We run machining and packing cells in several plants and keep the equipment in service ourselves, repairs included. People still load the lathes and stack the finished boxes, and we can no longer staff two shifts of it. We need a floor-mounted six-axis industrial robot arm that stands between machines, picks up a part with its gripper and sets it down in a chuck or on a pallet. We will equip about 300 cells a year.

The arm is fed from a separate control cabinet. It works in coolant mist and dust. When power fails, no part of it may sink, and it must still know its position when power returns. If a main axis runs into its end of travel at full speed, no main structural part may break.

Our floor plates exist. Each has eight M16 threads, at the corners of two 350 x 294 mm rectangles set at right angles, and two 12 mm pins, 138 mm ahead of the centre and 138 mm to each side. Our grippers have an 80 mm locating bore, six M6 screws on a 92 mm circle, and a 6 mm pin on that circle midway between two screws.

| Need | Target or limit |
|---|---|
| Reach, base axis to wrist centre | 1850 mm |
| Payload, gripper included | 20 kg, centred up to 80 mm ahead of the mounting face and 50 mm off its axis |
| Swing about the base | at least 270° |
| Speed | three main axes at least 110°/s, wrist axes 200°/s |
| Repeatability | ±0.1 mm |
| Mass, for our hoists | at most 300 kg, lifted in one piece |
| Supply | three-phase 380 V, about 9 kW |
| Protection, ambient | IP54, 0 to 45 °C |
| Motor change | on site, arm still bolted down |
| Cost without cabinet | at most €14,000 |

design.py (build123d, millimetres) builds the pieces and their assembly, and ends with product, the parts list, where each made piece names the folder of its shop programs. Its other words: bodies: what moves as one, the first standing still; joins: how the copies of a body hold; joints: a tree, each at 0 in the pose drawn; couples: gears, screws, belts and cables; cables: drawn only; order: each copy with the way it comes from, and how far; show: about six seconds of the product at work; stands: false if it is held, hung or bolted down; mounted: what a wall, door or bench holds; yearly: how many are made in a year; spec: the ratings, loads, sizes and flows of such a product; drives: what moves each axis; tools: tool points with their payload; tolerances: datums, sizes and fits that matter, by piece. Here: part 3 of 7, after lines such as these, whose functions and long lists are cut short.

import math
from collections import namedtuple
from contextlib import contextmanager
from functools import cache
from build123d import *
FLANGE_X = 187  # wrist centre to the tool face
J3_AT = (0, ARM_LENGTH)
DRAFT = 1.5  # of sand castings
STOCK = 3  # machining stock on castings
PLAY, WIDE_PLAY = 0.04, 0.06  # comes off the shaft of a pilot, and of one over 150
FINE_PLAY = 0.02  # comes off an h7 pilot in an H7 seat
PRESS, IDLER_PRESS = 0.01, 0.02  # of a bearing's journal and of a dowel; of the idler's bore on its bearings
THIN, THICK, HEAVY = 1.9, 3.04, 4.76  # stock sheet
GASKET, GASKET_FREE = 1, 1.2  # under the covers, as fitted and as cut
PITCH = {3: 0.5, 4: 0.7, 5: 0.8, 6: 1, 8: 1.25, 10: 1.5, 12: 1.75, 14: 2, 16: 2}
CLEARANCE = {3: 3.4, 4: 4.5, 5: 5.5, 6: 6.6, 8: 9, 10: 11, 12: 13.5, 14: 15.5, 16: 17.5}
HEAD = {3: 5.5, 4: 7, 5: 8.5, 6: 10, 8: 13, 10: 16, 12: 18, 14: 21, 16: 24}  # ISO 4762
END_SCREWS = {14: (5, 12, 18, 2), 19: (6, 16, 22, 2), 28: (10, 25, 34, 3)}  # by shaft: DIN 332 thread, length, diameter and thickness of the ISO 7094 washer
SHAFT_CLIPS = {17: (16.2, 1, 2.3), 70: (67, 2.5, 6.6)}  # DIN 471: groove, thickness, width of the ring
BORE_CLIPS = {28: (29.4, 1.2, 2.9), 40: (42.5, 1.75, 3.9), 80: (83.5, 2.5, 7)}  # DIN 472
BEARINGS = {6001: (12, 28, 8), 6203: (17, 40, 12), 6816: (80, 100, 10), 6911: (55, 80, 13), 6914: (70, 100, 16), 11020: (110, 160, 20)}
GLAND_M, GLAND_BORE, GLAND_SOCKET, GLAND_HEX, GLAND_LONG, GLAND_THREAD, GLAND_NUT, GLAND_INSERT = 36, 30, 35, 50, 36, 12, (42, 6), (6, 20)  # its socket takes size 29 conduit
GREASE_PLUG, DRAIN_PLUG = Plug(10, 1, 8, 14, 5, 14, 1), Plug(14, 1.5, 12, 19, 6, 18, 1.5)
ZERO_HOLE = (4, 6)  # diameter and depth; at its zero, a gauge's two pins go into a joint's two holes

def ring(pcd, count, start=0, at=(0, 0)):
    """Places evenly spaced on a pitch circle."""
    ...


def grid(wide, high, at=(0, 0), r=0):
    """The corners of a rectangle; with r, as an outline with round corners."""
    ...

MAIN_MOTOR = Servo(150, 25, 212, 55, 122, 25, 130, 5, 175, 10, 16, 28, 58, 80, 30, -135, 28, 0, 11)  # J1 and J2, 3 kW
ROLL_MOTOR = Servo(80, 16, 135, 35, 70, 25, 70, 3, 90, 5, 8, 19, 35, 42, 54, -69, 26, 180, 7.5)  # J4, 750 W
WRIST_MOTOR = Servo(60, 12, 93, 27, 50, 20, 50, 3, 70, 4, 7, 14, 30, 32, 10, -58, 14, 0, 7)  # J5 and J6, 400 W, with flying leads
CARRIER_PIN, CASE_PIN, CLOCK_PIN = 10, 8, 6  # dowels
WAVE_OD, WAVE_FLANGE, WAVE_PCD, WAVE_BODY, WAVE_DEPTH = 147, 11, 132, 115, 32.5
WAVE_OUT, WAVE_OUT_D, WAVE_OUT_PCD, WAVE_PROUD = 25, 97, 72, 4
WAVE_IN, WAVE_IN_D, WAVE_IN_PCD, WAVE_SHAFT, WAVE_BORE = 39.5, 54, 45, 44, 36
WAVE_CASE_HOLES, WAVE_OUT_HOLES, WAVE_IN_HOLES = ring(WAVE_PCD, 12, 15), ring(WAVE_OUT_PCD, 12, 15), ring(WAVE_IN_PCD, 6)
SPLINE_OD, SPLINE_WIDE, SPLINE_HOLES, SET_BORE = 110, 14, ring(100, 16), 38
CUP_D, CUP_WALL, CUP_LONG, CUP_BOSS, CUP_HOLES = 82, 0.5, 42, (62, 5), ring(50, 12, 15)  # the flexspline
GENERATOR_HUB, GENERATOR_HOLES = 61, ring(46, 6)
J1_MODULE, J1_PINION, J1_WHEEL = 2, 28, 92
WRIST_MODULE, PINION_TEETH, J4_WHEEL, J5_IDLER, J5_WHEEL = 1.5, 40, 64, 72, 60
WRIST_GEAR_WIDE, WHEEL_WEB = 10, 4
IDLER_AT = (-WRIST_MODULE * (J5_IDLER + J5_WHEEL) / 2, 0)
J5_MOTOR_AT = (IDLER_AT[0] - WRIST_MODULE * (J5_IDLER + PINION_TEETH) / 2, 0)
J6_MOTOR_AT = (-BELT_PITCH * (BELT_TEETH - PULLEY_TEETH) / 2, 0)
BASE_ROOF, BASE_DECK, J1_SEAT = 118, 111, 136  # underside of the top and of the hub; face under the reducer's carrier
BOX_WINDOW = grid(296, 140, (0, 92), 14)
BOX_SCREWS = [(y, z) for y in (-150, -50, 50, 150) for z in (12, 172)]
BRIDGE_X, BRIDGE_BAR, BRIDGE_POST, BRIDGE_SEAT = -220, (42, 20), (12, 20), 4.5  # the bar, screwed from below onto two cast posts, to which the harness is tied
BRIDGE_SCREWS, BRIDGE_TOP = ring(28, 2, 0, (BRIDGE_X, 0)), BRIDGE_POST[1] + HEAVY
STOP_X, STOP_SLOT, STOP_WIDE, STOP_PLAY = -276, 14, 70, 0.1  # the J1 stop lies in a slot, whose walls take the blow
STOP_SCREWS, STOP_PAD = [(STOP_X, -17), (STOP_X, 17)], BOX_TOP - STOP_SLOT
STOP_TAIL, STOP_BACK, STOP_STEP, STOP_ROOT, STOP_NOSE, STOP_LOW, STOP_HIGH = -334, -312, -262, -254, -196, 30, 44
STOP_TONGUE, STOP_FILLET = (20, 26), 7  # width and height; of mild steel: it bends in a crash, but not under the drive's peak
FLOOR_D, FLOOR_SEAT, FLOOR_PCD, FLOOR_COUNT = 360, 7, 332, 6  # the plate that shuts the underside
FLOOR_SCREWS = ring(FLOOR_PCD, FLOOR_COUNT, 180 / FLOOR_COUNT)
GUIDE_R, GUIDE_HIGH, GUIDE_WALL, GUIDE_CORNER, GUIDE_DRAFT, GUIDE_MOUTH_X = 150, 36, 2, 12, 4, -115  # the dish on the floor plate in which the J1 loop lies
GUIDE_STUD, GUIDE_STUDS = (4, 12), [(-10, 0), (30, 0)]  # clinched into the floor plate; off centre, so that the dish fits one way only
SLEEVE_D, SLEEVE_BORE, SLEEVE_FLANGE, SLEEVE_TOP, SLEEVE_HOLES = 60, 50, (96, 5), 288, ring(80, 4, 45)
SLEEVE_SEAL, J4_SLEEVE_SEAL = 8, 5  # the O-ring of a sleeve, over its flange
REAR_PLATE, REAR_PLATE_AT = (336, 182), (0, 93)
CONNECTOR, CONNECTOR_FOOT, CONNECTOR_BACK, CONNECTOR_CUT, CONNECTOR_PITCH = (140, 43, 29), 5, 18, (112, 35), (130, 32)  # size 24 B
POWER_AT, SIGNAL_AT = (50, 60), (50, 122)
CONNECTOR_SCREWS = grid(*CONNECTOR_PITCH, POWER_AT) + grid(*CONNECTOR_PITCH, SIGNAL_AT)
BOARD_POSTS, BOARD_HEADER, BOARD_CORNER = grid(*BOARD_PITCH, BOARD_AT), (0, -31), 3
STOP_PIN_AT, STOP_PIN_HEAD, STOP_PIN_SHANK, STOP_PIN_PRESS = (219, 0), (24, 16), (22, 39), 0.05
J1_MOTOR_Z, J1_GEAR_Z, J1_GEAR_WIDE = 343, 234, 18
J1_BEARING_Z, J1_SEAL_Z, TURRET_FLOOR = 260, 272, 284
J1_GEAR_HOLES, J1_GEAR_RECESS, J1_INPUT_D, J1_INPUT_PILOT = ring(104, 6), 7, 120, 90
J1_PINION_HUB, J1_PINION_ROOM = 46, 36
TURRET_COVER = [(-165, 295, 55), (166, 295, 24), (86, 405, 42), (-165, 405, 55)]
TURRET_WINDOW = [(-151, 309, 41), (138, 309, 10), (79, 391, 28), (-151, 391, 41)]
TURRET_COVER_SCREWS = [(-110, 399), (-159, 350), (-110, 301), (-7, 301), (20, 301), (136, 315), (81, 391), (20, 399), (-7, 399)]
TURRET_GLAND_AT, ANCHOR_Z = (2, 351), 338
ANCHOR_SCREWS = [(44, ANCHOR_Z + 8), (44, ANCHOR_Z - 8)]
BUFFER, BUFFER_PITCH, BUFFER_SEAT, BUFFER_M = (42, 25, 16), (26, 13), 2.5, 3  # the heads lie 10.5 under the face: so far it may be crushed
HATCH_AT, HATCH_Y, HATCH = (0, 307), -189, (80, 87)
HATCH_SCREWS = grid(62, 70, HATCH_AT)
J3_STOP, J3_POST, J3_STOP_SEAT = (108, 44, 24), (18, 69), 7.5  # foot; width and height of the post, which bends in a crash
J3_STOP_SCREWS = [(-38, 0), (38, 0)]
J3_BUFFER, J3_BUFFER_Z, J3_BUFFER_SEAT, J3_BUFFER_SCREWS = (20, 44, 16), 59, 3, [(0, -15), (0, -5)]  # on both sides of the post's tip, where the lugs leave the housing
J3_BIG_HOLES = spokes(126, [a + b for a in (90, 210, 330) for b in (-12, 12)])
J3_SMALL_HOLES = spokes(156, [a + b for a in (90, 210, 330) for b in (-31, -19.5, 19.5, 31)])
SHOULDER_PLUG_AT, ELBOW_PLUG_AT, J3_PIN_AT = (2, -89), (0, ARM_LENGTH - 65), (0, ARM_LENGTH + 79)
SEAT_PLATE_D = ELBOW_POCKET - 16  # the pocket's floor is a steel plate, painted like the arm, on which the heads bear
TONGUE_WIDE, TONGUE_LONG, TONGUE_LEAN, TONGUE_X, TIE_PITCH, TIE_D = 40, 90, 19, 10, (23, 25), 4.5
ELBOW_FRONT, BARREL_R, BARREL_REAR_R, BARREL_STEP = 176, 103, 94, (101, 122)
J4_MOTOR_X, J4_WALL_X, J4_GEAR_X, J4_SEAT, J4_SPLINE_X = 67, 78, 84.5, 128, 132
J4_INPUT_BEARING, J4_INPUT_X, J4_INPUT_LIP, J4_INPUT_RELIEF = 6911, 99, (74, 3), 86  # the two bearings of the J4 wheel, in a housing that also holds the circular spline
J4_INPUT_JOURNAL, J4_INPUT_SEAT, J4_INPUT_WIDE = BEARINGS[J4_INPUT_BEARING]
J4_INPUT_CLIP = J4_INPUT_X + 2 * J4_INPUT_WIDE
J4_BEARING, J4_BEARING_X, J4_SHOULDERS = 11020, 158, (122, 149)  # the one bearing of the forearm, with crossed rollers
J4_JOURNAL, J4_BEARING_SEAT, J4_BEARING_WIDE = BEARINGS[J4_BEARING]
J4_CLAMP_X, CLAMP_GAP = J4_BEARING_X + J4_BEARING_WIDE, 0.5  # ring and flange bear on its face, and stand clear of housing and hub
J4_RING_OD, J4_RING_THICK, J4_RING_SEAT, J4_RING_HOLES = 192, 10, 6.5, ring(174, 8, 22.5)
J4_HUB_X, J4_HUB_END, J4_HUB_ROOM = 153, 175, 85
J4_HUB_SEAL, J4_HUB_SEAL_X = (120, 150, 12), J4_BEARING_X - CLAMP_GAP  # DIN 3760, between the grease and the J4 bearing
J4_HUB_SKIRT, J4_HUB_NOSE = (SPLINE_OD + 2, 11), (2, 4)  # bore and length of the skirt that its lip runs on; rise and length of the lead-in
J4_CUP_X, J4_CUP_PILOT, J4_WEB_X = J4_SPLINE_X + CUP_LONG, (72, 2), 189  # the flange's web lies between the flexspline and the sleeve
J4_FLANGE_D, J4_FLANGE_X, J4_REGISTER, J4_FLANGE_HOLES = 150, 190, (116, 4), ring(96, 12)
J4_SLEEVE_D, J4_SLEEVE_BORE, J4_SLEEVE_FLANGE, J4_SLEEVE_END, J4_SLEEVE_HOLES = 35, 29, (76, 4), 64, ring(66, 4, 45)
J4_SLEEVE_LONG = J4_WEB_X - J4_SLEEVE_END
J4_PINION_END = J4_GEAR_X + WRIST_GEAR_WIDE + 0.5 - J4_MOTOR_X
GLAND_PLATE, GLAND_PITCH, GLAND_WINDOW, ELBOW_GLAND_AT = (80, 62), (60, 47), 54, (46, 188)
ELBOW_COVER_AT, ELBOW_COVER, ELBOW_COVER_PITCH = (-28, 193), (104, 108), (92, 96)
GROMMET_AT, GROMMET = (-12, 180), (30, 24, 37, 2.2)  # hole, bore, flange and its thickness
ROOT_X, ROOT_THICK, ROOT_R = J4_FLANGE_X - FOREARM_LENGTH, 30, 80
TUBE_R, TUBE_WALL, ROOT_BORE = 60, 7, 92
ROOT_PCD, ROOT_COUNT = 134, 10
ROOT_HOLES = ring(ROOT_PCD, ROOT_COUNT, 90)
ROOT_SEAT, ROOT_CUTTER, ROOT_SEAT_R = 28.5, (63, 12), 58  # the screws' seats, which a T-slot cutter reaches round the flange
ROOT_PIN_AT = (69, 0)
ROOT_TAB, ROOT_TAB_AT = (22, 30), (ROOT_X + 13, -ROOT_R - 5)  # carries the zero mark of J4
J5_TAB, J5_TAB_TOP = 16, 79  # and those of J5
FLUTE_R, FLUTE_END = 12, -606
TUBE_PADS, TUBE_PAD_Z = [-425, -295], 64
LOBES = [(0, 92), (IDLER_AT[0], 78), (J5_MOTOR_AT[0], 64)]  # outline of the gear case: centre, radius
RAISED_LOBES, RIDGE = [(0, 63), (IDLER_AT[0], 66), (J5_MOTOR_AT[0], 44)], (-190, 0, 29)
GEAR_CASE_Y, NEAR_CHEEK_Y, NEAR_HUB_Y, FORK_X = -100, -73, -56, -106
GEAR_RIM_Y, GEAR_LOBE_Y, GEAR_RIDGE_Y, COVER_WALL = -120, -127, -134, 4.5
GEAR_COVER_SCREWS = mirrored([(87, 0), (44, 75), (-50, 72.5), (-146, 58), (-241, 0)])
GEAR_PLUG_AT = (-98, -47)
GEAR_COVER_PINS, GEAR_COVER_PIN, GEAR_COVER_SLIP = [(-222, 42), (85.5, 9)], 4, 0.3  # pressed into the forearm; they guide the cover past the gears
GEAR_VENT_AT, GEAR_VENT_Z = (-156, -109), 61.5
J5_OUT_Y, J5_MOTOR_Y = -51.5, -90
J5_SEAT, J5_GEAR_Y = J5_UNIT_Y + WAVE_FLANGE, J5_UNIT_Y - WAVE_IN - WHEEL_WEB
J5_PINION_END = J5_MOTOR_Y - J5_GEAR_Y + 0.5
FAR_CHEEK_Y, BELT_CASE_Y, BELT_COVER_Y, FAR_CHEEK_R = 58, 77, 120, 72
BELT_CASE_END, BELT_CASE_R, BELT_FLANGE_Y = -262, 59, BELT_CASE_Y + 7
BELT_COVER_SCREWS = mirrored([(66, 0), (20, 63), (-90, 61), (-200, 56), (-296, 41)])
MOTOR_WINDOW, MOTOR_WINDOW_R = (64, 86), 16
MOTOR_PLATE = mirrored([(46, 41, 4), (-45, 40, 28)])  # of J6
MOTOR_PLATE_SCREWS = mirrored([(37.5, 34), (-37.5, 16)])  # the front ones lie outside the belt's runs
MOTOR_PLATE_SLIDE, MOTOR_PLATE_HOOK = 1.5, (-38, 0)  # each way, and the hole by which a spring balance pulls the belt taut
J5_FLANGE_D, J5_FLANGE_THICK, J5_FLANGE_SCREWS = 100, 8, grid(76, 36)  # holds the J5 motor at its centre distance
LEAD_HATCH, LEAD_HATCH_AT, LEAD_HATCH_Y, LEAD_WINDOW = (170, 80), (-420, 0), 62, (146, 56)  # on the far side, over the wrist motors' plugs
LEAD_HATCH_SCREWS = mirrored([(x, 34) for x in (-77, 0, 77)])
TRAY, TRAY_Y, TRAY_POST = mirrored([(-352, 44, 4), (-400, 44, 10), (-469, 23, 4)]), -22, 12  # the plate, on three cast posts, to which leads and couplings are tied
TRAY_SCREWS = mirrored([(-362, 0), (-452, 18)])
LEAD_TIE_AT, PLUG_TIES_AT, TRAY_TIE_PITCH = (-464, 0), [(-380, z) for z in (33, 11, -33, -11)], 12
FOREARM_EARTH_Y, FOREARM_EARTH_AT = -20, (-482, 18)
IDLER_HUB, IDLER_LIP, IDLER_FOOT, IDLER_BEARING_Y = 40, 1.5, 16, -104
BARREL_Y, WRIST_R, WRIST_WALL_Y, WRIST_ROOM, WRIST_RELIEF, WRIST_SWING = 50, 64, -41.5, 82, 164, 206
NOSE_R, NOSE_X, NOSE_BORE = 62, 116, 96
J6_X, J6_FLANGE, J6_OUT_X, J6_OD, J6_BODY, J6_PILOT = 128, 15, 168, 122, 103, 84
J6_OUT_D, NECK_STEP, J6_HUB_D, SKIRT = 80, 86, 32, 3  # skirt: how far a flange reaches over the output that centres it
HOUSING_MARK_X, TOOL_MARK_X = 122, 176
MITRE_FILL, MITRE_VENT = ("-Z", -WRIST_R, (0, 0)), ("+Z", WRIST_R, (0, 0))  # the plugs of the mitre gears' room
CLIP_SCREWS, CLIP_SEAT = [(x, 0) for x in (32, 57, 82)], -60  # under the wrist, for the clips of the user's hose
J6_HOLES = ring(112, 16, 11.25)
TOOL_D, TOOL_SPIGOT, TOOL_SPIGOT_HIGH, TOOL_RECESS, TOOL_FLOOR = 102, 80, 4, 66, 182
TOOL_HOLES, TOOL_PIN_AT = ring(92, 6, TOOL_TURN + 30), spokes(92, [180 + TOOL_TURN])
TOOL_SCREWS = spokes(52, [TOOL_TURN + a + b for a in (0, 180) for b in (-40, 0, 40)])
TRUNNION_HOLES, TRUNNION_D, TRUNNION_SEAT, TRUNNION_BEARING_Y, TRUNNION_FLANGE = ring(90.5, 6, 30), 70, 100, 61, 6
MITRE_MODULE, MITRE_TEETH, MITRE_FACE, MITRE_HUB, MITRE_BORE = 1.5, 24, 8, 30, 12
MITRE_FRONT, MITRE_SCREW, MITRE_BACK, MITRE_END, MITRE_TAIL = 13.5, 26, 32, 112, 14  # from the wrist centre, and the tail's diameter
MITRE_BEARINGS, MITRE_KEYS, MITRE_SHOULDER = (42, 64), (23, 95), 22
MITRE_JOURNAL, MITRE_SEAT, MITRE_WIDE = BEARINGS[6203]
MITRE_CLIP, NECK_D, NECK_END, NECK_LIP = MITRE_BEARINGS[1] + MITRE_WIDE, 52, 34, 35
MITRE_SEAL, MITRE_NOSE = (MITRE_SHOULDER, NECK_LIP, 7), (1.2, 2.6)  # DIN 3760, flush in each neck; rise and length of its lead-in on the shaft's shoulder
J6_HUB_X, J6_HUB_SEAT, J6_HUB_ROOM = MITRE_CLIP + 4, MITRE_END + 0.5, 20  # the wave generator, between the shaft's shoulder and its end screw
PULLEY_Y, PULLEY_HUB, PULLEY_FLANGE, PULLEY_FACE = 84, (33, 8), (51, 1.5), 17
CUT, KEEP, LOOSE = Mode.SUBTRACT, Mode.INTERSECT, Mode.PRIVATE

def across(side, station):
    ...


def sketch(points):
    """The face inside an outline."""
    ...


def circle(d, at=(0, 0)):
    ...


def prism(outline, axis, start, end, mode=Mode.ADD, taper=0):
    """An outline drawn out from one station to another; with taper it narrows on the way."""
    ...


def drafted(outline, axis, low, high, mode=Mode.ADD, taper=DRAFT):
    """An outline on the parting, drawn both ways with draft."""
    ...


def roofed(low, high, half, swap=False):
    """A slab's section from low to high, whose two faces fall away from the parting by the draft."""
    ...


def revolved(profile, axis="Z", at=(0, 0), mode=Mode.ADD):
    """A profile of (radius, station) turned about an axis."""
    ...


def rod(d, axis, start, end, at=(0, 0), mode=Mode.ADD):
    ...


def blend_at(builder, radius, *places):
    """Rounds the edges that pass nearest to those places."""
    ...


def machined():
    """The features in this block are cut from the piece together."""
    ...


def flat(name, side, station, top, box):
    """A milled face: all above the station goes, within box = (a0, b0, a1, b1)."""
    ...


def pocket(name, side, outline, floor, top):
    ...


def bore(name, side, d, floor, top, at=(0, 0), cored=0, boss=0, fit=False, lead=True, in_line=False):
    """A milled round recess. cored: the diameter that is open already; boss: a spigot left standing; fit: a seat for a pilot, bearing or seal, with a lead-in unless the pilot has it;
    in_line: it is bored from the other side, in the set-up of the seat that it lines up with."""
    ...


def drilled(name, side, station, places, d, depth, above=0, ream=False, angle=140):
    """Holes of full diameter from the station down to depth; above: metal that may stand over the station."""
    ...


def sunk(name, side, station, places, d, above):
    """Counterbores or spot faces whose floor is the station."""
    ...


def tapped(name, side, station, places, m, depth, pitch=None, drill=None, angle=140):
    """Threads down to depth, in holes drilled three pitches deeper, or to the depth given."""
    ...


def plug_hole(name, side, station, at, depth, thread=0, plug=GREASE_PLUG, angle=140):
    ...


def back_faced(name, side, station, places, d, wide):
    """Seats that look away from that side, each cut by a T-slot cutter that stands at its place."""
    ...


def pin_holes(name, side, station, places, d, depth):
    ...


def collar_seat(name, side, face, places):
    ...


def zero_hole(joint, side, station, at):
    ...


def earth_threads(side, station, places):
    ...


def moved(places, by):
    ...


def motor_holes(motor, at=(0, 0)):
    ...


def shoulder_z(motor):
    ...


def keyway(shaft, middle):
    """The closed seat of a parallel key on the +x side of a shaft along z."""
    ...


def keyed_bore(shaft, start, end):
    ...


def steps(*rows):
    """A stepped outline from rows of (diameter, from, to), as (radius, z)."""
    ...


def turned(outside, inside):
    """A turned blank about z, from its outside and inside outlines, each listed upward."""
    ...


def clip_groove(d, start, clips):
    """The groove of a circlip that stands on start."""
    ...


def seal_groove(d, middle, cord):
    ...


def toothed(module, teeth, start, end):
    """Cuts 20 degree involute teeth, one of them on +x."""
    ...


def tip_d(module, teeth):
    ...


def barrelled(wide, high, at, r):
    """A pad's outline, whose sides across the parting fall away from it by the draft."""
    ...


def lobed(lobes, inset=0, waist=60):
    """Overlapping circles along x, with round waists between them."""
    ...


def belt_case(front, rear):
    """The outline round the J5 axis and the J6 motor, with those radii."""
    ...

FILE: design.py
@cache
def forearm_skin():
    with BuildPart() as near:
        prism(lobed(LOBES), "Y", GEAR_CASE_Y - 6, NEAR_CHEEK_Y + 2)
        prism(roofed(GEAR_CASE_Y - 3.5, NEAR_CHEEK_Y, 100), "X", -260, 100, KEEP)
        revolved([(0, NEAR_CHEEK_Y - 6), (88, NEAR_CHEEK_Y - 6), (76, NEAR_HUB_Y), (0, NEAR_HUB_Y)], "Y")
        prism(roofed(-130, NEAR_HUB_Y - 0.1, 100), "X", -260, 100, KEEP)
    with BuildPart() as far:
        prism(belt_case(FAR_CHEEK_R, BELT_CASE_R), "Y", FAR_CHEEK_Y - 2, BELT_CASE_Y + 6)
        prism(roofed(FAR_CHEEK_Y, BELT_CASE_Y + 3.5, 100), "X", -330, 100, KEEP)
    with BuildPart() as hatch:
        prism([(x, z, *r) for z, x, *r in barrelled(LEAD_HATCH[1] + 2, LEAD_HATCH[0] + 1, LEAD_HATCH_AT[::-1], 11)], "Y", 20, LEAD_HATCH_Y + 6)
        prism(roofed(0, LEAD_HATCH_Y + 3, 100), "X", ROOT_X, 0, KEEP)
    with BuildPart() as skin:
        revolved([(0, ROOT_X - 6), (ROOT_R, ROOT_X - 6), (ROOT_R, ROOT_X + ROOT_THICK, 8), (TUBE_R, ROOT_X + ROOT_THICK + 3, 10), (TUBE_R, -160), (0, -160)], "X")
        prism(roofed(ROOT_X - 3.5, 0, 100), "Y", -110, 110, KEEP)
        prism([(FORK_X, 0, 60), (FORK_X - 10, 62, 20), (-243, 62, 60), (-243, -62, 60), (FORK_X - 10, -62, 20)], "Y", NEAR_CHEEK_Y - 6, FAR_CHEEK_Y + 6)
        prism(grid(130, 106, (BELT_CASE_END + 12, 0), 52), "Y", 0, FAR_CHEEK_Y + 6)
        add([near.part, far.part])
        blend_at(skin, 8, *[(J5_MOTOR_AT[0] - 30, -TUBE_R / 2, k * (TUBE_R - 6)) for k in (-1, 1)])
        for x in TUBE_PADS:
            prism(grid(38, 22, (x, 0), 8), "Z", 50, TUBE_PAD_Z + 1.5, taper=4)
            blend_at(skin, 3, (x, -11, TUBE_R - 1))
        add(hatch.part)
        drafted(grid(*ROOT_TAB, ROOT_TAB_AT, 2), "Z", -13, 13, taper=2)
        prism(grid(J5_TAB, 14, (0, FAR_CHEEK_Y + 9), 2), "Z", 60, J5_TAB_TOP, taper=2)
    return skin.part


@cache
def flutes():
    """The ten scoops in which the root's screws lie."""
    with BuildPart() as scoops:
        for at in ROOT_HOLES:
            revolved([(0, ROOT_X + ROOT_THICK), (FLUTE_R, ROOT_X + ROOT_THICK), (FLUTE_R, FLUTE_END - 14, 60), (2, FLUTE_END + 12), (0, FLUTE_END + 12)], "X", at)
    return scoops.part


@cache
def forearm_rooms():
    """Both cores draw from boxes that part across y."""
    r = TUBE_R - TUBE_WALL
    with BuildPart() as room:
        revolved([(0, ROOT_X - 60), (ROOT_BORE / 2, ROOT_X - 60), (ROOT_BORE / 2, FLUTE_END, 60), (r, FLUTE_END + 30, 60), (r, -170), (0, -170)], "X")
        for x in TUBE_PADS:
            prism(grid(36, 40, (x, TUBE_PAD_Z + 4), 3), "Y", -TUBE_R, TUBE_R, CUT)
        prism([(FORK_X - 10, 0, 50), (FORK_X - 18, 54, 14), (-234, 54, 50), (-234, -54, 50), (FORK_X - 18, -54, 14)], "Y", NEAR_CHEEK_Y - 8, FAR_CHEEK_Y + 6)
        prism(grid(*MOTOR_WINDOW, J5_MOTOR_AT, MOTOR_WINDOW_R), "Y", NEAR_CHEEK_Y, GEAR_CASE_Y - 40)
        prism(grid(*MOTOR_WINDOW, J6_MOTOR_AT, MOTOR_WINDOW_R), "Y", 0, BELT_CASE_Y + 40)
        prism(grid(*LEAD_WINDOW, LEAD_HATCH_AT, 12), "Y", 0, LEAD_HATCH_Y + 35)
        prism(grid(18, 16, FOREARM_EARTH_AT, 4), "Y", -TUBE_R, FOREARM_EARTH_Y + 2, CUT)
        for at in TRAY_SCREWS:
            revolved([(0, -TUBE_R), (TRAY_POST / 2 + 1.5, -TUBE_R), (TRAY_POST / 2, TRAY_Y + 2), (0, TRAY_Y + 2)], "Y", at, CUT)
    with BuildPart() as near:
        revolved([(0, GEAR_CASE_Y - 40), (WAVE_OD / 2 - 2, GEAR_CASE_Y - 40), (WAVE_OD / 2 - 2, J5_SEAT - 2), (WAVE_BODY / 2 - STOCK, J5_SEAT - 2), (WAVE_BODY / 2 - STOCK, 0), (TRUNNION_SEAT / 2 - STOCK, 20), (TRUNNION_SEAT / 2 - STOCK, BELT_CASE_Y + 40), (0, BELT_CASE_Y + 40)], "Y")
    return [room.part, near.part]


def make_forearm():
    with BuildPart() as forearm:
        add(forearm_skin())
        add([*forearm_rooms(), flutes()], mode=CUT)
        with machined():
            flat("Face of the gear cover", "-Y", GEAR_CASE_Y, GEAR_CASE_Y - 4, (-250, -94, 94, 94))
            bore("Room of the J5 flange", "-Y", WAVE_OD + 2, J5_SEAT, GEAR_CASE_Y, cored=WAVE_BODY - 8)
            bore("Seat of the J5 reducer", "-Y", WAVE_BODY, NEAR_HUB_Y + 1, J5_SEAT, cored=WAVE_BODY - 8, fit=True)
            tapped("J5 reducer screws", "-Y", J5_SEAT, WAVE_CASE_HOLES, 5, 11)
            bore("Seat of the J5 motor flange", "-Y", J5_FLANGE_D, J5_MOTOR_Y, GEAR_CASE_Y, J5_MOTOR_AT, cored=MOTOR_WINDOW[0] - 4, fit=True)
            tapped("J5 motor flange screws", "-Y", J5_MOTOR_Y, moved(J5_FLANGE_SCREWS, J5_MOTOR_AT), 4, 8)
            bore("Pilot of the idler pin", "-Y", IDLER_FOOT, GEAR_CASE_Y + 5, GEAR_CASE_Y, IDLER_AT, fit=True)
            tapped("Idler screw", "-Y", GEAR_CASE_Y + 5, [IDLER_AT], 6, 15, drill=18)
            tapped("Gear cover screws", "-Y", GEAR_CASE_Y, GEAR_COVER_SCREWS, 4, 12)
            pin_holes("Gear cover dowels", "-Y", GEAR_CASE_Y, GEAR_COVER_PINS, GEAR_COVER_PIN, 10)
            zero_hole("J4", "-Y", ROOT_TAB_AT[1] - ROOT_TAB[1] / 2, (ROOT_TAB_AT[0], 0))
            flat("Face of the belt cover", "+Y", BELT_CASE_Y, BELT_CASE_Y + 4, (-324, -82, 75, 82))
            bore("Seat of the J5 bearing", "+Y", TRUNNION_SEAT, FAR_CHEEK_Y - 1, BELT_CASE_Y, cored=TRUNNION_SEAT - 8, fit=True, in_line=True)
            tapped("J6 motor plate screws", "+Y", BELT_CASE_Y, moved(MOTOR_PLATE_SCREWS, J6_MOTOR_AT), 4, 8)
            tapped("Belt cover screws", "+Y", BELT_CASE_Y, BELT_COVER_SCREWS, 4, 10)
            pocket("Face of the hatch", "+Y", grid(LEAD_HATCH[0] + 10, LEAD_HATCH[1] + 10, LEAD_HATCH_AT, 10), LEAD_HATCH_Y, LEAD_HATCH_Y + 4)
            tapped("Hatch screws", "+Y", LEAD_HATCH_Y, moved(LEAD_HATCH_SCREWS, LEAD_HATCH_AT), 4, 8)
            sunk("Earth face", "+Y", FOREARM_EARTH_Y, [FOREARM_EARTH_AT], 19, 3)
            earth_threads("+Y", FOREARM_EARTH_Y, [FOREARM_EARTH_AT])
            sunk("Seats of the tray", "+Y", TRAY_Y, TRAY_SCREWS, TRAY_POST + 4, 3)
            tapped("Tray screws", "+Y", TRAY_Y, TRAY_SCREWS, 4, 9)
            zero_hole("J5", "+X", J5_TAB / 2, (FAR_CHEEK_Y + 9, J5_TAB_TOP - ZERO_HOLE[0]))
            bore("Root face", "-X", 2 * ROOT_R + 4, ROOT_X, ROOT_X - 4, cored=ROOT_BORE - 2)
            bore("Register of the J4 flange", "-X", J4_REGISTER[0], ROOT_X + 12, ROOT_X, cored=ROOT_BORE - 2, fit=True)
            drilled("Root screws", "-X", ROOT_X, ROOT_HOLES, CLEARANCE[8], ROOT_THICK + 1)
            back_faced("Seats of the root screws", "-X", ROOT_X + ROOT_SEAT, ring(2 * ROOT_SEAT_R + ROOT_CUTTER[0], ROOT_COUNT, 90), *ROOT_CUTTER)
            pin_holes("Root dowel", "-X", ROOT_X, [ROOT_PIN_AT], CLOCK_PIN, 19)
            collar_seat("Collar of the root dowel", "-X", ROOT_X, [ROOT_PIN_AT])
            for x in TUBE_PADS:
                flat("Hose clamp pad", "+Z", TUBE_PAD_Z, TUBE_PAD_Z + 2, (x - 22, -12, x + 22, 12))
                tapped("Hose clamp threads", "+Z", TUBE_PAD_Z, [(x - 10, 0), (x + 10, 0)], 5, 9)
    return forearm.part


def ridge(inset=0):
    start, end, r = RIDGE
    return grid(end - start + 2 * (r - inset), 2 * (r - inset), ((start + end) / 2, 0), r - inset)


@cache
def gear_cover_skin():
    with BuildPart() as skin:
        prism(lobed(LOBES), "Y", GEAR_CASE_Y - GASKET + 2, GEAR_RIM_Y, taper=DRAFT)
        fillet(skin.faces().sort_by(Axis.Y)[0].edges(), 2)
        prism(lobed(RAISED_LOBES, waist=14), "Y", GEAR_RIM_Y, GEAR_LOBE_Y, taper=15)
        fillet(skin.faces().sort_by(Axis.Y)[0].edges(), 3)
        blend_at(skin, 3, (RAISED_LOBES[0][1], GEAR_RIM_Y, 0))
        prism(ridge(-3), "Y", GEAR_LOBE_Y, GEAR_RIDGE_Y, taper=25)
        fillet(skin.faces().sort_by(Axis.Y)[0].edges(), 4)
        blend_at(skin, 3, (IDLER_AT[0], GEAR_LOBE_Y, RIDGE[2] + 3))
        prism(circle(21, GEAR_PLUG_AT), "Y", GEAR_LOBE_Y + 2, GEAR_LOBE_Y - 6, taper=10)
        blend_at(skin, 2, (GEAR_PLUG_AT[0] - 10, GEAR_LOBE_Y, GEAR_PLUG_AT[1]))
    return skin.part


@cache
def gear_cover_rooms():
    rim, wall = GEAR_CASE_Y - GASKET + 2, COVER_WALL
    with BuildPart() as room:
        prism(lobed(LOBES, 11), "Y", rim, rim + 20, taper=5)
        prism(lobed(LOBES, 11), "Y", rim, GEAR_RIM_Y + wall + 1, taper=2)
        fillet(room.faces().sort_by(Axis.Y)[0].edges(), 2)
        prism(lobed(RAISED_LOBES, wall, 14), "Y", GEAR_RIM_Y + wall + 2, GEAR_LOBE_Y + wall, taper=8)
        prism(ridge(0), "Y", GEAR_LOBE_Y + wall + 1, GEAR_RIDGE_Y + wall, taper=15)
    return [room.part]


def make_gear_cover():
    joint = GEAR_CASE_Y - GASKET
    with BuildPart() as cover:
        add(gear_cover_skin())
        add(gear_cover_rooms(), mode=CUT)
        with machined():
            flat("Joint face", "+Y", joint, joint + STOCK, (-250, -94, 94, 94))
            sunk("Screw seats", "-Y", GEAR_RIM_Y + 3, GEAR_COVER_SCREWS, 7.5, 4)
            drilled("Screws", "-Y", GEAR_RIM_Y + 3, GEAR_COVER_SCREWS, CLEARANCE[4], joint - GEAR_RIM_Y - 2)
            sunk("Plug seat", "-Y", GEAR_LOBE_Y - 4, [GEAR_PLUG_AT], 20, 2.5)
            plug_hole("Grease plug", "-Y", GEAR_LOBE_Y - 4, GEAR_PLUG_AT, 14, 12.5)
            drilled("Dowels", "+Y", joint, GEAR_COVER_PINS, GEAR_COVER_PIN + GEAR_COVER_SLIP, joint - GEAR_RIM_Y + 1)
            sunk("Vent seat", "+Z", GEAR_VENT_Z, [GEAR_VENT_AT], 7, 4)
            tapped("Vent", "+Z", GEAR_VENT_Z, [GEAR_VENT_AT], 3, 8, drill=15)
    return cover.part


@cache
def belt_cover_skin():
    with BuildPart() as skin:
        prism(belt_case(FAR_CHEEK_R, BELT_CASE_R), "Y", BELT_CASE_Y - 2, BELT_FLANGE_Y, taper=3)
        prism(belt_case(FAR_CHEEK_R - 12, BELT_CASE_R - 9), "Y", BELT_FLANGE_Y, BELT_COVER_Y, taper=6)
        fillet(skin.faces().sort_by(Axis.Y)[-1].edges(), 9)
    return skin.part


@cache
def belt_cover_rooms():
    rim, outline = BELT_CASE_Y - 2, belt_case(FAR_CHEEK_R - 15.5, BELT_CASE_R - 12.5)
    with BuildPart() as room:
        prism(outline, "Y", rim, rim - 20, taper=5)
        prism(outline, "Y", rim, BELT_COVER_Y - COVER_WALL, taper=6)
        fillet(room.faces().sort_by(Axis.Y)[-1].edges(), 5)
    return [room.part]


def make_belt_cover():
    with BuildPart() as cover:
        add(belt_cover_skin())
        add(belt_cover_rooms(), mode=CUT)
        with machined():
            flat("Joint face", "-Y", BELT_CASE_Y, BELT_CASE_Y - STOCK, (-324, -75, 75, 75))
            sunk("Screw seats", "+Y", BELT_CASE_Y + 6, BELT_COVER_SCREWS, 8, 8)
            drilled("Screws", "+Y", BELT_CASE_Y + 6, BELT_COVER_SCREWS, CLEARANCE[4], 7)
    return cover.part


@cache
def wrist_skin():
    near = J5_OUT_Y - SKIRT
    with BuildPart() as skin:
        rod(2 * WRIST_R, "Y", near - 6, BARREL_Y + 6)
        prism(roofed(near - 3, BARREL_Y + 3, 70), "X", -70, 70, KEEP)
        revolved([(0, 0), (NOSE_R - 14, 0), (NOSE_R, 40, 60), (NOSE_R, NOSE_X + 6), (0, NOSE_X + 6)], "X")
        prism(roofed(-100, NOSE_X + 3, 70), "Y", -70, 70, KEEP)
        blend_at(skin, 10, *[(WRIST_R / 2 - 4, 5, k * (NOSE_R - 4)) for k in (-1, 1)])
        prism(grid(J5_TAB, 12, (0, BARREL_Y - 7), 2), "Z", 55, J5_TAB_TOP, taper=2)
    return skin.part


@cache
def wrist_rooms():
    with BuildPart() as room:
        revolved([(0, WRIST_WALL_Y + 2), (WRIST_ROOM / 2 - STOCK, WRIST_WALL_Y + 2), (WRIST_ROOM / 2 - STOCK, BARREL_Y + 40), (0, BARREL_Y + 40)], "Y")
        revolved([(0, 0), (29, 0), (29, 56, 8), (NOSE_BORE / 2 - STOCK, 80, 8), (NOSE_BORE / 2 - STOCK, NOSE_X + 40), (0, NOSE_X + 40)], "X")
    return [room.part]


def make_wrist_body():
    near = J5_OUT_Y - SKIRT
    with BuildPart() as wrist:
        add(wrist_skin())
        add(wrist_rooms(), mode=CUT)
        with machined():
            bore("Near side", "-Y", WRIST_RELIEF, near, -NOSE_R - 1)
            bore("Seat of the J5 output", "-Y", WAVE_OUT_D, J5_OUT_Y, near, fit=True)
            drilled("J5 output screws", "-Y", J5_OUT_Y, WAVE_OUT_HOLES, CLEARANCE[5], 13)
            bore("Far side", "+Y", WRIST_RELIEF, BARREL_Y, NOSE_R + 1, cored=WRIST_ROOM - 8)
            bore("Swing past the far cheek", "+Y", WRIST_SWING, FAR_CHEEK_Y - 2.5, NOSE_R + 1, cored=WRIST_RELIEF)
            bore("Seat of the trunnion", "+Y", WRIST_ROOM, BARREL_Y - 12, BARREL_Y, cored=WRIST_ROOM - 8, fit=True)
            bore("Room of the mitre gears", "+Y", WRIST_ROOM - 0.6, WRIST_WALL_Y, BARREL_Y - 12, cored=0)
            tapped("Trunnion screws", "+Y", BARREL_Y, TRUNNION_HOLES, 4, 12)
            bore("Face of the nose", "+X", 2 * NOSE_R + 4, NOSE_X, NOSE_X + 4, cored=NOSE_BORE - 8)
            bore("Seat of the bearing housing", "+X", NOSE_BORE, NOSE_X - 14, NOSE_X, cored=NOSE_BORE - 8, fit=True)
            tapped("J6 screws", "+X", NOSE_X, J6_HOLES, 4, 10)
            zero_hole("J5", "+X", J5_TAB / 2, (BARREL_Y - 7, J5_TAB_TOP - ZERO_HOLE[0]))
            sunk("Clip screw seats", "-Z", CLIP_SEAT, CLIP_SCREWS, 8, 3)
            tapped("Clip screws", "-Z", CLIP_SEAT, CLIP_SCREWS, 4, 7.5)
            for name, place in (("Grease plug", MITRE_FILL), ("Vent", MITRE_VENT)):
                plug_hole(name, *place, WRIST_R - WRIST_ROOM / 2 + 2, 11)
    return wrist.part

# ================================================================ gears
def pinion(motor, module, teeth, hub, start, end, room=0):
    """A motor's pinion, with z from the motor's flange. Its end screw bears on a face just past the shaft's end; room: the counterbore in which that screw lies."""
    seat = motor.out + 0.5 if room else max(end, motor.out + 0.5)
    with BuildPart() as gear:
        turned(steps((hub, shoulder_z(motor), start), (tip_d(module, teeth), start, end), *([(hub, end, seat)] if seat > end else [])), steps((motor.shaft, shoulder_z(motor), seat), *([(room, seat, end)] if room else [])))
        toothed(module, teeth, start, end)
        keyed_bore(motor.shaft, 0, max(end, seat))
    return gear.part


def make_j1_pinion():
    end = J1_MOTOR_Z - J1_GEAR_Z + 1
    return pinion(MAIN_MOTOR, J1_MODULE, J1_PINION, J1_PINION_HUB, end - J1_GEAR_WIDE - 2, end, J1_PINION_ROOM)


def make_j4_pinion():
    return pinion(ROLL_MOTOR, WRIST_MODULE, PINION_TEETH, 2 * ROLL_MOTOR.shaft, J4_PINION_END - WRIST_GEAR_WIDE - 1, J4_PINION_END)


def make_j5_pinion():
    return pinion(WRIST_MOTOR, WRIST_MODULE, PINION_TEETH, 2 * WRIST_MOTOR.shaft, J5_PINION_END - WRIST_GEAR_WIDE - 1, J5_PINION_END)


def make_centre_gear():
    journal, _, wide = BEARINGS[6816]
    shoulder, web, pilot = J1_BEARING_Z - J1_GEAR_Z, J1_GEAR_WIDE - J1_GEAR_RECESS, J1_GEAR_RECESS + SKIRT + 1
    with BuildPart() as gear:
        turned(steps((tip_d(J1_MODULE, J1_WHEEL), 0, J1_GEAR_WIDE), (journal + 6, J1_GEAR_WIDE, shoulder), (journal + PRESS, shoulder, shoulder + wide)),
               steps((162, 0, J1_GEAR_RECESS), (J1_INPUT_PILOT, J1_GEAR_RECESS, pilot), (SLEEVE_D + 4, pilot, shoulder + wide)))
        toothed(J1_MODULE, J1_WHEEL, 0, J1_GEAR_WIDE)
        with machined():
            drilled("Screws", "+Z", J1_GEAR_WIDE, J1_GEAR_HOLES, CLEARANCE[6], web + 1)
            drilled("Lightening holes", "+Z", J1_GEAR_WIDE, ring(140, 12, 15), 18, web + 1)
    return gear.part


def make_j4_wheel():
    """With its hollow shaft, which runs in two bearings and carries the wave generator."""
    shoulder, end = J4_INPUT_X - J4_GEAR_X, J4_INPUT_CLIP + SKIRT - J4_GEAR_X
    with BuildPart() as gear:
        turned(steps((tip_d(WRIST_MODULE, J4_WHEEL), 0, WRIST_GEAR_WIDE), (GENERATOR_HUB, WRIST_GEAR_WIDE, shoulder), (J4_INPUT_JOURNAL, shoulder, end)), steps((SET_BORE, 0, end)))
        toothed(WRIST_MODULE, J4_WHEEL, 0, WRIST_GEAR_WIDE)
        with machined():
            tapped("Generator screws", "+Z", end, GENERATOR_HOLES, 4, 11)
    return gear.part


def make_j5_wheel():
    """On the strain-wave unit's input, which its recess centres."""
    with BuildPart() as gear:
        turned(steps((tip_d(WRIST_MODULE, J5_WHEEL), 0, WRIST_GEAR_WIDE)), steps((WAVE_BORE, 0, WHEEL_WEB), (WAVE_IN_D, WHEEL_WEB, WRIST_GEAR_WIDE)))
        toothed(WRIST_MODULE, J5_WHEEL, 0, WRIST_GEAR_WIDE)
        with machined():
            drilled("Screws", "-Z", 0, WAVE_IN_HOLES, CLEARANCE[4], WHEEL_WEB + 1)
    return gear.part


def make_idler():
    """z runs outward from the lip onto which its two bearings are pressed."""
    _, seat, wide = BEARINGS[6001]
    end = IDLER_BEARING_Y - J5_GEAR_Y
    start, top = end - WRIST_GEAR_WIDE, 2 * wide + 3.5
    with BuildPart() as gear:
        turned(steps((IDLER_HUB, -IDLER_LIP, start), (tip_d(WRIST_MODULE, J5_IDLER), start, end), (IDLER_HUB, end, top)), steps((seat - 3, -IDLER_LIP, 0), (seat - IDLER_PRESS, 0, top)))
        clip_groove(seat, 2 * wide, BORE_CLIPS)
        toothed(WRIST_MODULE, J5_IDLER, start, end)
        with machined():
            drilled("Lightening holes", "+Z", end, ring(70, 6), 20, WRIST_GEAR_WIDE + 1)
    return gear.part


# ================================================================ turned pieces
def make_idler_pin():
    journal, _, wide = BEARINGS[6001]
    foot, top = IDLER_BEARING_Y - GEAR_CASE_Y - 5, 2 * wide - 0.2
    with BuildPart() as pin:
        turned(steps((IDLER_FOOT - FINE_PLAY, foot, 0), (journal, 0, top)), steps((CLEARANCE[6], foot, top)))
    return pin.part


def sleeve(d, bore_d, flange, length, places, m):
    """A tube that keeps the cables from the gears and the grease in; its flange lies under z = 0."""
    flange_d, thick = flange
    turned([*steps((flange_d, -thick, 0), (d - PLAY, 0, length - 4)), (d / 2 - 1.5, length)], [(bore_d / 2 + 1.5, -thick), (bore_d / 2, 1.5 - thick), (bore_d / 2, length)])
    with machined():
        drilled("Screws", "-Z", -thick, places, CLEARANCE[m], thick + 1)


def make_j1_sleeve():
    with BuildPart() as tube:
        sleeve(SLEEVE_D, SLEEVE_BORE, SLEEVE_FLANGE, SLEEVE_TOP - BASE_DECK, SLEEVE_HOLES, 5)
        seal_groove(SLEEVE_D, SLEEVE_SEAL, 2)
    return tube.part


def make_j4_sleeve():
    with BuildPart() as tube:
        sleeve(J4_SLEEVE_D, J4_SLEEVE_BORE, J4_SLEEVE_FLANGE, J4_SLEEVE_LONG, J4_SLEEVE_HOLES, 4)
        seal_groove(J4_SLEEVE_D, J4_SLEEVE_SEAL, 2)
    return tube.part


def make_j4_input_housing():
    """Holds the circular spline and, on the same axis, the bearings of the wave generator; z runs from its flange's rear face."""
    (lip_d, lip), bearings, floor = J4_INPUT_LIP, J4_INPUT_X - J4_SEAT, J4_SPLINE_X - J4_SEAT
    with BuildPart() as housing:
        turned(steps((WAVE_BODY - FINE_PLAY, bearings - lip, 0), (WAVE_OD, 0, WAVE_FLANGE)),
               steps((lip_d, bearings - lip, bearings), (J4_INPUT_SEAT, bearings, floor - 1), (J4_INPUT_RELIEF, floor - 1, floor), (SPLINE_OD, floor, WAVE_FLANGE)))
        clip_groove(J4_INPUT_SEAT, J4_INPUT_CLIP - J4_SEAT, BORE_CLIPS)
        seal_groove(WAVE_BODY, J4_SEAL, 2)
        with machined():
            drilled("Screws", "+Z", WAVE_FLANGE, WAVE_CASE_HOLES, CLEARANCE[5], WAVE_FLANGE + 1)
            tapped("Spline screws", "+Z", floor, SPLINE_HOLES, 5, 13)
    return housing.part


def make_j4_hub():
    """The journal of the J4 bearing and of its seal, round the flexspline."""
    shoulder, end = J4_BEARING_X - J4_HUB_X, J4_HUB_END - J4_HUB_X
    d, (room, skirt), (rise, nose) = J4_HUB_SEAL[0], J4_HUB_SKIRT, J4_HUB_NOSE
    with BuildPart() as hub:
        turned([(d / 2 - rise, -skirt), *steps((d, nose - skirt, shoulder), (J4_JOURNAL, shoulder, end))], steps((room, -skirt, 0), (J4_HUB_ROOM, 0, end)))
        with machined():
            tapped("Flange screws", "+Z", end, J4_FLANGE_HOLES, 6, 13)
    return hub.part


def make_j4_flange():
    """Clamps the J4 bearing's inner ring, whose face is z = 0, and carries the flexspline and the forearm."""
    (register, high), face, spigot = J4_REGISTER, J4_FLANGE_X - J4_CLAMP_X, J4_HUB_END + CLAMP_GAP - J4_CLAMP_X
    (pilot_d, pilot), cup, web = J4_CUP_PILOT, J4_CUP_X - J4_CLAMP_X, J4_WEB_X - J4_CLAMP_X
    with BuildPart() as flange:
        turned(steps((pilot_d, cup - pilot, spigot), (J4_JOURNAL - FINE_PLAY, spigot, 0), (J4_SHOULDERS[0], 0, 1), (J4_FLANGE_D, 1, face), (register - PLAY, face, face + high)),
               steps((CUP_BOSS[0], cup - pilot, cup), (J4_SLEEVE_D, cup, web), (J4_SLEEVE_FLANGE[0] + 4, web, face + high)))
        with machined():
            drilled("Hub screws", "+Z", face + high, J4_FLANGE_HOLES, CLEARANCE[6], face + high - spigot + 1)
            tapped("Forearm screws", "+Z", face, ROOT_HOLES, 8, face + 1.5)
            drilled("Forearm dowel, 6 H7", "+Z", face, [ROOT_PIN_AT], CLOCK_PIN, face, ream=True)
            tapped("Sleeve screws", "+Z", web, J4_SLEEVE_HOLES, 4, 9.2)
            tapped("Flexspline screws", "-Z", cup, CUP_HOLES, 5, 9)
    return flange.part


def make_j1_stop_pin():
    """z runs from the lug's underside into the lug."""
    (head_d, head), (d, long) = STOP_PIN_HEAD, STOP_PIN_SHANK
    with BuildPart() as pin:
        turned(steps((head_d, -head, 0), (d + STOP_PIN_PRESS, 0, long)), steps((0, -head, long)))
    return pin.part


def make_j4_ring():
    """Clamps the J4 bearing's outer ring, whose face is z = 0. At 9 kN a screw it dishes by half its gap, at half its yield."""
    skirt = ELBOW_FRONT + CLAMP_GAP - J4_CLAMP_X
    with BuildPart() as clamp:
        turned(steps((J4_RING_OD, skirt, J4_RING_THICK)), steps((J4_BEARING_SEAT + 2 * WIDE_PLAY, skirt, 0), (J4_FLANGE_D + 1, 0, J4_RING_THICK)))
        with machined():
            sunk("Screw seats", "+Z", J4_RING_SEAT, J4_RING_HOLES, 11, J4_RING_THICK - J4_RING_SEAT)
            drilled("Screws", "+Z", J4_RING_SEAT, J4_RING_HOLES, CLEARANCE[6], J4_RING_SEAT - skirt + 1, above=J4_RING_THICK - J4_RING_SEAT)
    return clamp.part


def make_j5_motor_flange():
    with BuildPart() as flange:
        turned(steps((J5_FLANGE_D - FINE_PLAY, 0, J5_FLANGE_THICK)), steps((WRIST_MOTOR.pilot, 0, J5_FLANGE_THICK)))
        seal_groove(J5_FLANGE_D, J5_FLANGE_THICK / 2, 2)
        with machined():
            drilled("Screws", "+Z", J5_FLANGE_THICK, J5_FLANGE_SCREWS, CLEARANCE[4], J5_FLANGE_THICK + 1)
            tapped("Motor screws", "+Z", J5_FLANGE_THICK, motor_holes(WRIST_MOTOR), 4, J5_FLANGE_THICK + 1.5)
    return flange.part


def make_mitre_shaft():
    """z runs from the wrist centre. A seal's lip runs on its shoulder, and two bearings are pressed on its journal."""
    rise, nose = MITRE_NOSE
    with BuildPart() as shaft:
        turned([*steps((MITRE_BORE, MITRE_FRONT, MITRE_BACK)), (MITRE_SHOULDER / 2 - rise, MITRE_BACK),
                *steps((MITRE_SHOULDER, MITRE_BACK + nose, MITRE_BEARINGS[0]), (MITRE_JOURNAL + PRESS, MITRE_BEARINGS[0], J6_HUB_X), (MITRE_TAIL, J6_HUB_X, MITRE_END))],
               steps((0, MITRE_FRONT, MITRE_END)))
        clip_groove(MITRE_JOURNAL, MITRE_CLIP, SHAFT_CLIPS)
        with machined():
            keyway(MITRE_BORE, MITRE_KEYS[0])
            keyway(MITRE_TAIL, MITRE_KEYS[1])
            tapped("End screw", "+Z", MITRE_END, [(0, 0)], *END_SCREWS[MITRE_TAIL][:2])
    return shaft.part


def make_bearing_spacer():
    long = MITRE_BEARINGS[1] - MITRE_BEARINGS[0] - MITRE_WIDE
    with BuildPart() as spacer:
        turned(steps((MITRE_SHOULDER, 0, long)), steps((MITRE_JOURNAL + 0.2, 0, long)))
    return spacer.part


def make_trunnion():
    """Carries the wrist in the far cheek, and the cross shaft in its bore; z runs from the wrist centre."""
    spigot, flange = BARREL_Y - 10, BARREL_Y + TRUNNION_FLANGE
    with BuildPart() as trunnion:
        turned(steps((NECK_D, NECK_END, spigot), (WRIST_ROOM - FINE_PLAY, spigot, BARREL_Y), (TRUNNION_SEAT - 1, BARREL_Y, flange), (TRUNNION_D + 6, flange, TRUNNION_BEARING_Y), (TRUNNION_D, TRUNNION_BEARING_Y, PULLEY_Y)),
               steps((NECK_LIP, NECK_END, MITRE_BEARINGS[0]), (MITRE_SEAT, MITRE_BEARINGS[0], PULLEY_Y)))
        clip_groove(MITRE_SEAT, MITRE_CLIP, BORE_CLIPS)
        clip_groove(TRUNNION_D, BELT_CASE_Y, SHAFT_CLIPS)
        with machined():
            drilled("Screws", "+Z", flange, TRUNNION_HOLES, CLEARANCE[4], TRUNNION_FLANGE + 1)
    return trunnion.part


def zero_mark(r, z):
    """The seat of the screw on top of a ring by which J6 is set to zero."""
    sunk("Seat of the zero mark", "+Y", r - 0.5, [(0, z)], 8, 1)
    tapped("Zero mark", "+Y", r - 0.5, [(0, z)], 4, 7.5)


def make_bearing_housing():
    """Carries the J6 input shaft and the J6 reducer; z runs from the wrist centre."""
    spigot, seat_end, floor = NOSE_X - 12, MITRE_CLIP + 6, J6_X - 6
    with BuildPart() as housing:
        turned([*steps((NECK_D, NECK_END, 70), (NECK_D + 12, NECK_STEP, spigot)), *steps((NOSE_BORE - PLAY, spigot, NOSE_X), (2 * NOSE_R, NOSE_X, J6_X))],
               steps((NECK_LIP, NECK_END, MITRE_BEARINGS[0]), (MITRE_SEAT, MITRE_BEARINGS[0], seat_end), (MITRE_SEAT + 8, seat_end, floor), (J6_PILOT + PLAY, floor, J6_X)))
        clip_groove(MITRE_SEAT, MITRE_CLIP, BORE_CLIPS)
        with machined():
            drilled("Screws", "+Z", J6_X, J6_HOLES, CLEARANCE[4], J6_X - NOSE_X + 1)
            zero_mark(NOSE_R, HOUSING_MARK_X)
    return housing.part


def make_tool_flange():
    """z runs from the wrist centre."""
    back, top = J6_OUT_X - SKIRT, FLANGE_X + TOOL_SPIGOT_HIGH
    with BuildPart() as flange:
        turned(steps((TOOL_D, back, FLANGE_X), (TOOL_SPIGOT - PLAY, FLANGE_X, top)), [*steps((J6_OUT_D + PLAY, back, J6_OUT_X), (0, J6_OUT_X, TOOL_FLOOR)), *steps((TOOL_RECESS, TOOL_FLOOR, top))])
        with machined():
            drilled("Output screws", "+Z", TOOL_FLOOR, TOOL_SCREWS, CLEARANCE[6], TOOL_FLOOR - J6_OUT_X + 1)
            tapped("Tool screws", "+Z", FLANGE_X, TOOL_HOLES, 6, 12)
            drilled("Tool dowel, 6 H7", "+Z", FLANGE_X, TOOL_PIN_AT, 6, 10, ream=True)
            zero_mark(TOOL_D / 2, TOOL_MARK_X)
    return flange.part


# ================================================================ milled pieces
def make_stop_block():
    """x runs from its screws."""
    tail, back, step, root, nose = (x - STOP_X for x in (STOP_TAIL, STOP_BACK, STOP_STEP, STOP_ROOT, STOP_NOSE))
    over, belly = STOP_WIDE + 24, STOP_HIGH - STOP_TONGUE[1]
    with BuildPart() as block:
        prism(grid(nose - tail, STOP_WIDE, ((nose + tail) / 2, 0)), "Z", 0, STOP_HIGH + 1)
        with machined():
            pocket("Under the tongue", "-Z", grid(70, over, (root + 35, 0), 10), belly, 0)
            flat("Top", "+Z", STOP_HIGH, STOP_HIGH + 1, (tail, -STOP_WIDE / 2, nose, STOP_WIDE / 2))
            pocket("Step", "+Z", grid(84, over, (step - 42, 0), 10), STOP_LOW, STOP_HIGH + 1)
            pocket("Tail", "+Z", grid(34, over, (back - 17, 0), 10), STOP_SLOT, STOP_LOW)
            for way in (-1, 1):
                pocket("Side of the tongue", "+Z", grid(84, 48, (root + 42, way * (STOP_TONGUE[0] / 2 + 24)), STOP_FILLET), belly - 1, STOP_HIGH)
            drilled("Screws", "+Z", STOP_LOW, about((STOP_X, 0), STOP_SCREWS), CLEARANCE[16], STOP_LOW + 1)
    return block.part


def buffer_pad(size, places, seat, m):
    long, wide, high = size
    with BuildPart() as pad:
        prism(grid(long, wide), "Z", 0, high + 1)
        with machined():
            flat("Top", "+Z", high, high + 1, (-long / 2, -wide / 2, long / 2, wide / 2))
            sunk("Screw seats", "+Z", seat, places, HEAD[m] + 1, high - seat)
            drilled("Screws", "+Z", seat, places, CLEARANCE[m], seat + 1)
    return pad.part


def make_buffer():
    return buffer_pad(BUFFER, grid(*BUFFER_PITCH), BUFFER_SEAT, BUFFER_M)


def make_j3_buffer():
    return buffer_pad(J3_BUFFER, J3_BUFFER_SCREWS, J3_BUFFER_SEAT, 4)


def make_j3_stop():
    """A post on a foot; +y looks away from J3."""
    (long, wide, foot), (post, high) = J3_STOP, J3_POST
    with BuildPart() as stop:
        prism(grid(long, wide), "Z", 0, high + 1)
        with machined():
            flat("Top", "+Z", high, high + 1, (-long / 2, -wide / 2, long / 2, wide / 2))
            for way, side in ((-1, "-X"), (1, "+X")):
                pocket("Side of the post", "+Z", grid(long / 2, wide + 24, (way * (post / 2 + long / 4), 0), 10), foot, high)
                tapped("Buffer screws", side, way * post / 2, [(-down, J3_BUFFER_Z + up) for up, down in J3_BUFFER_SCREWS], 4, 8.5)
            sunk("Screw seats", "+Z", J3_STOP_SEAT, J3_STOP_SCREWS, HEAD[16] + 1, foot - J3_STOP_SEAT)
            drilled("Screws", "+Z", J3_STOP_SEAT, J3_STOP_SCREWS, CLEARANCE[16], J3_STOP_SEAT + 1)
    return stop.part


# ================================================================ sheet pieces
# Each lies on z = 0, with z looking out of the robot.
def plate(outline, thick, *openings, threads=()):
    """A flat blank. An opening is an outline, or (diameter, places); a thread is (m, places)."""
    with BuildPart() as blank:
        with BuildSketch():
            add(sketch(outline))
            for opening in openings:
                add([circle(opening[0], at) for at in opening[1]] if isinstance(opening, tuple) else sketch(opening), mode=CUT)
        extrude(amount=thick)
        for m, places in threads:
            with machined():
                tapped("Threads", "+Z", thick, places, m, thick + 2 * PITCH[m])
    return blank.part


def about(centre, places):
    return moved(places, (-centre[0], -centre[1]))


def from_behind(centre, places):
    """Places (y, z) on a rear face, as its plate has them."""
    return [(centre[0] - y, z - centre[1], *r) for y, z, *r in places]


def make_connector_plate():
    cut_outs = [from_behind(REAR_PLATE_AT, grid(*CONNECTOR_CUT, at, 3))[::-1] for at in (POWER_AT, SIGNAL_AT)]
    screws, posts, connectors = (from_behind(REAR_PLATE_AT, places) for places in (BOX_SCREWS, BOARD_POSTS, CONNECTOR_SCREWS))
    return plate(grid(*REAR_PLATE, r=5), HEAVY, *cut_outs, (CLEARANCE[5], screws), (CLEARANCE[3], posts), threads=[(4, connectors)])


def make_floor_plate():
    return plate(circle(FLOOR_D), THIN, (CLEARANCE[4], FLOOR_SCREWS), (GUIDE_STUD[0], GUIDE_STUDS))


def guide_section(inset, top):
    """The J1 loop guide's outside, or a face that far within it, as (radius, z) up to top."""
    lean = math.radians(GUIDE_DRAFT)
    low, high = (GUIDE_R + z * math.tan(lean) - inset / math.cos(lean) for z in (inset, top))
    return [(0, inset), (low, inset, GUIDE_CORNER - inset), (high, top), (0, top)]


def make_j1_loop_guide():
    """A slippery dish, open at the rear, which keeps the J1 loop off the base's ribs and lugs; z looks into the robot."""
    with BuildPart() as guide:
        revolved(guide_section(0, GUIDE_HIGH))
        revolved(guide_section(GUIDE_WALL, GUIDE_HIGH), mode=CUT)
        split(bisect_by=across("X", GUIDE_MOUTH_X))
        with machined():
            drilled("Studs", "+Z", GUIDE_WALL, GUIDE_STUDS, GUIDE_STUD[0] + 1, GUIDE_WALL + 1)
    return guide.part


def make_turret_cover():
    return plate(about(TURRET_GLAND_AT, TURRET_COVER), THIN, (GLAND_M + 0.5, [(0, 0)]), (CLEARANCE[4], about(TURRET_GLAND_AT, TURRET_COVER_SCREWS + ANCHOR_SCREWS)))


def make_gland_plate():
    return plate(grid(*GLAND_PLATE, r=6), THIN, (GLAND_M + 0.5, [(0, 0)]), (CLEARANCE[4], grid(*GLAND_PITCH)))


def make_elbow_cover():
    return plate(grid(*ELBOW_COVER, r=6), THIN, (GROMMET[0], from_behind(ELBOW_COVER_AT, [GROMMET_AT])), (CLEARANCE[4], grid(*ELBOW_COVER_PITCH)))


def make_hatch():
    return plate(grid(*HATCH, r=14), THIN, (CLEARANCE[4], about(HATCH_AT, HATCH_SCREWS)))

def make_forearm_hatch():
    return plate(grid(*LEAD_HATCH, r=10), THIN, (CLEARANCE[4], LEAD_HATCH_SCREWS))


def make_motor_plate():
    slots = [grid(CLEARANCE[4] + 2 * MOTOR_PLATE_SLIDE, CLEARANCE[4], at, CLEARANCE[4] / 2) for at in MOTOR_PLATE_SCREWS]
    return plate(MOTOR_PLATE, HEAVY, (WRIST_MOTOR.pilot + 0.3, [(0, 0)]), (5, [MOTOR_PLATE_HOOK]), *slots, threads=[(4, motor_holes(WRIST_MOTOR))])


def make_j3_seat_plate():
    """Spreads the heads of the J3 carrier's screws, which stand too close for washers, over the arm's aluminium."""
    plug, pin = about(J3_AT, [ELBOW_PLUG_AT, J3_PIN_AT])
    return plate(circle(SEAT_PLATE_D), HEAVY, (CLEARANCE[14], J3_BIG_HOLES), (CLEARANCE[8], J3_SMALL_HOLES), (GREASE_PLUG.head + 2, [plug]), (CARRIER_PIN, [pin]))


def make_base_tie_bar():
    return plate(grid(*BRIDGE_BAR, r=4), HEAVY, threads=[(4, about((BRIDGE_X, 0), BRIDGE_SCREWS))])


def make_forearm_tray():
    ties = [hole for at in (LEAD_TIE_AT, *PLUG_TIES_AT) for hole in ring(TRAY_TIE_PITCH, 2, 90, at)]
    return plate(TRAY, THIN, (CLEARANCE[4], TRAY_SCREWS), (TIE_D, ties))


def make_forearm_gasket():
    return plate(grid(*LEAD_HATCH, r=10), GASKET_FREE, grid(*LEAD_WINDOW, r=12), (CLEARANCE[4], LEAD_HATCH_SCREWS))


def make_gear_gasket():
    return plate(lobed(LOBES, 0.5), GASKET_FREE, lobed(LOBES, 11), (CLEARANCE[4], GEAR_COVER_SCREWS + GEAR_COVER_PINS))


def make_belt_gasket():
    return plate(belt_case(FAR_CHEEK_R - 0.5, BELT_CASE_R - 0.5), GASKET_FREE, belt_case(FAR_CHEEK_R - 13, BELT_CASE_R - 11), (CLEARANCE[4], BELT_COVER_SCREWS))


def make_base_gasket():
    return plate(grid(*REAR_PLATE, r=5), GASKET_FREE, from_behind(REAR_PLATE_AT, BOX_WINDOW)[::-1], (CLEARANCE[5], from_behind(REAR_PLATE_AT, BOX_SCREWS)))


def make_turret_gasket():
    return plate(about(TURRET_GLAND_AT, TURRET_COVER), GASKET_FREE, about(TURRET_GLAND_AT, TURRET_WINDOW), (CLEARANCE[4], about(TURRET_GLAND_AT, TURRET_COVER_SCREWS)))


def make_gland_gasket():
    return plate(grid(*GLAND_PLATE, r=6), GASKET_FREE, (GLAND_WINDOW - 3, [(0, 0)]), (CLEARANCE[4], grid(*GLAND_PITCH)))
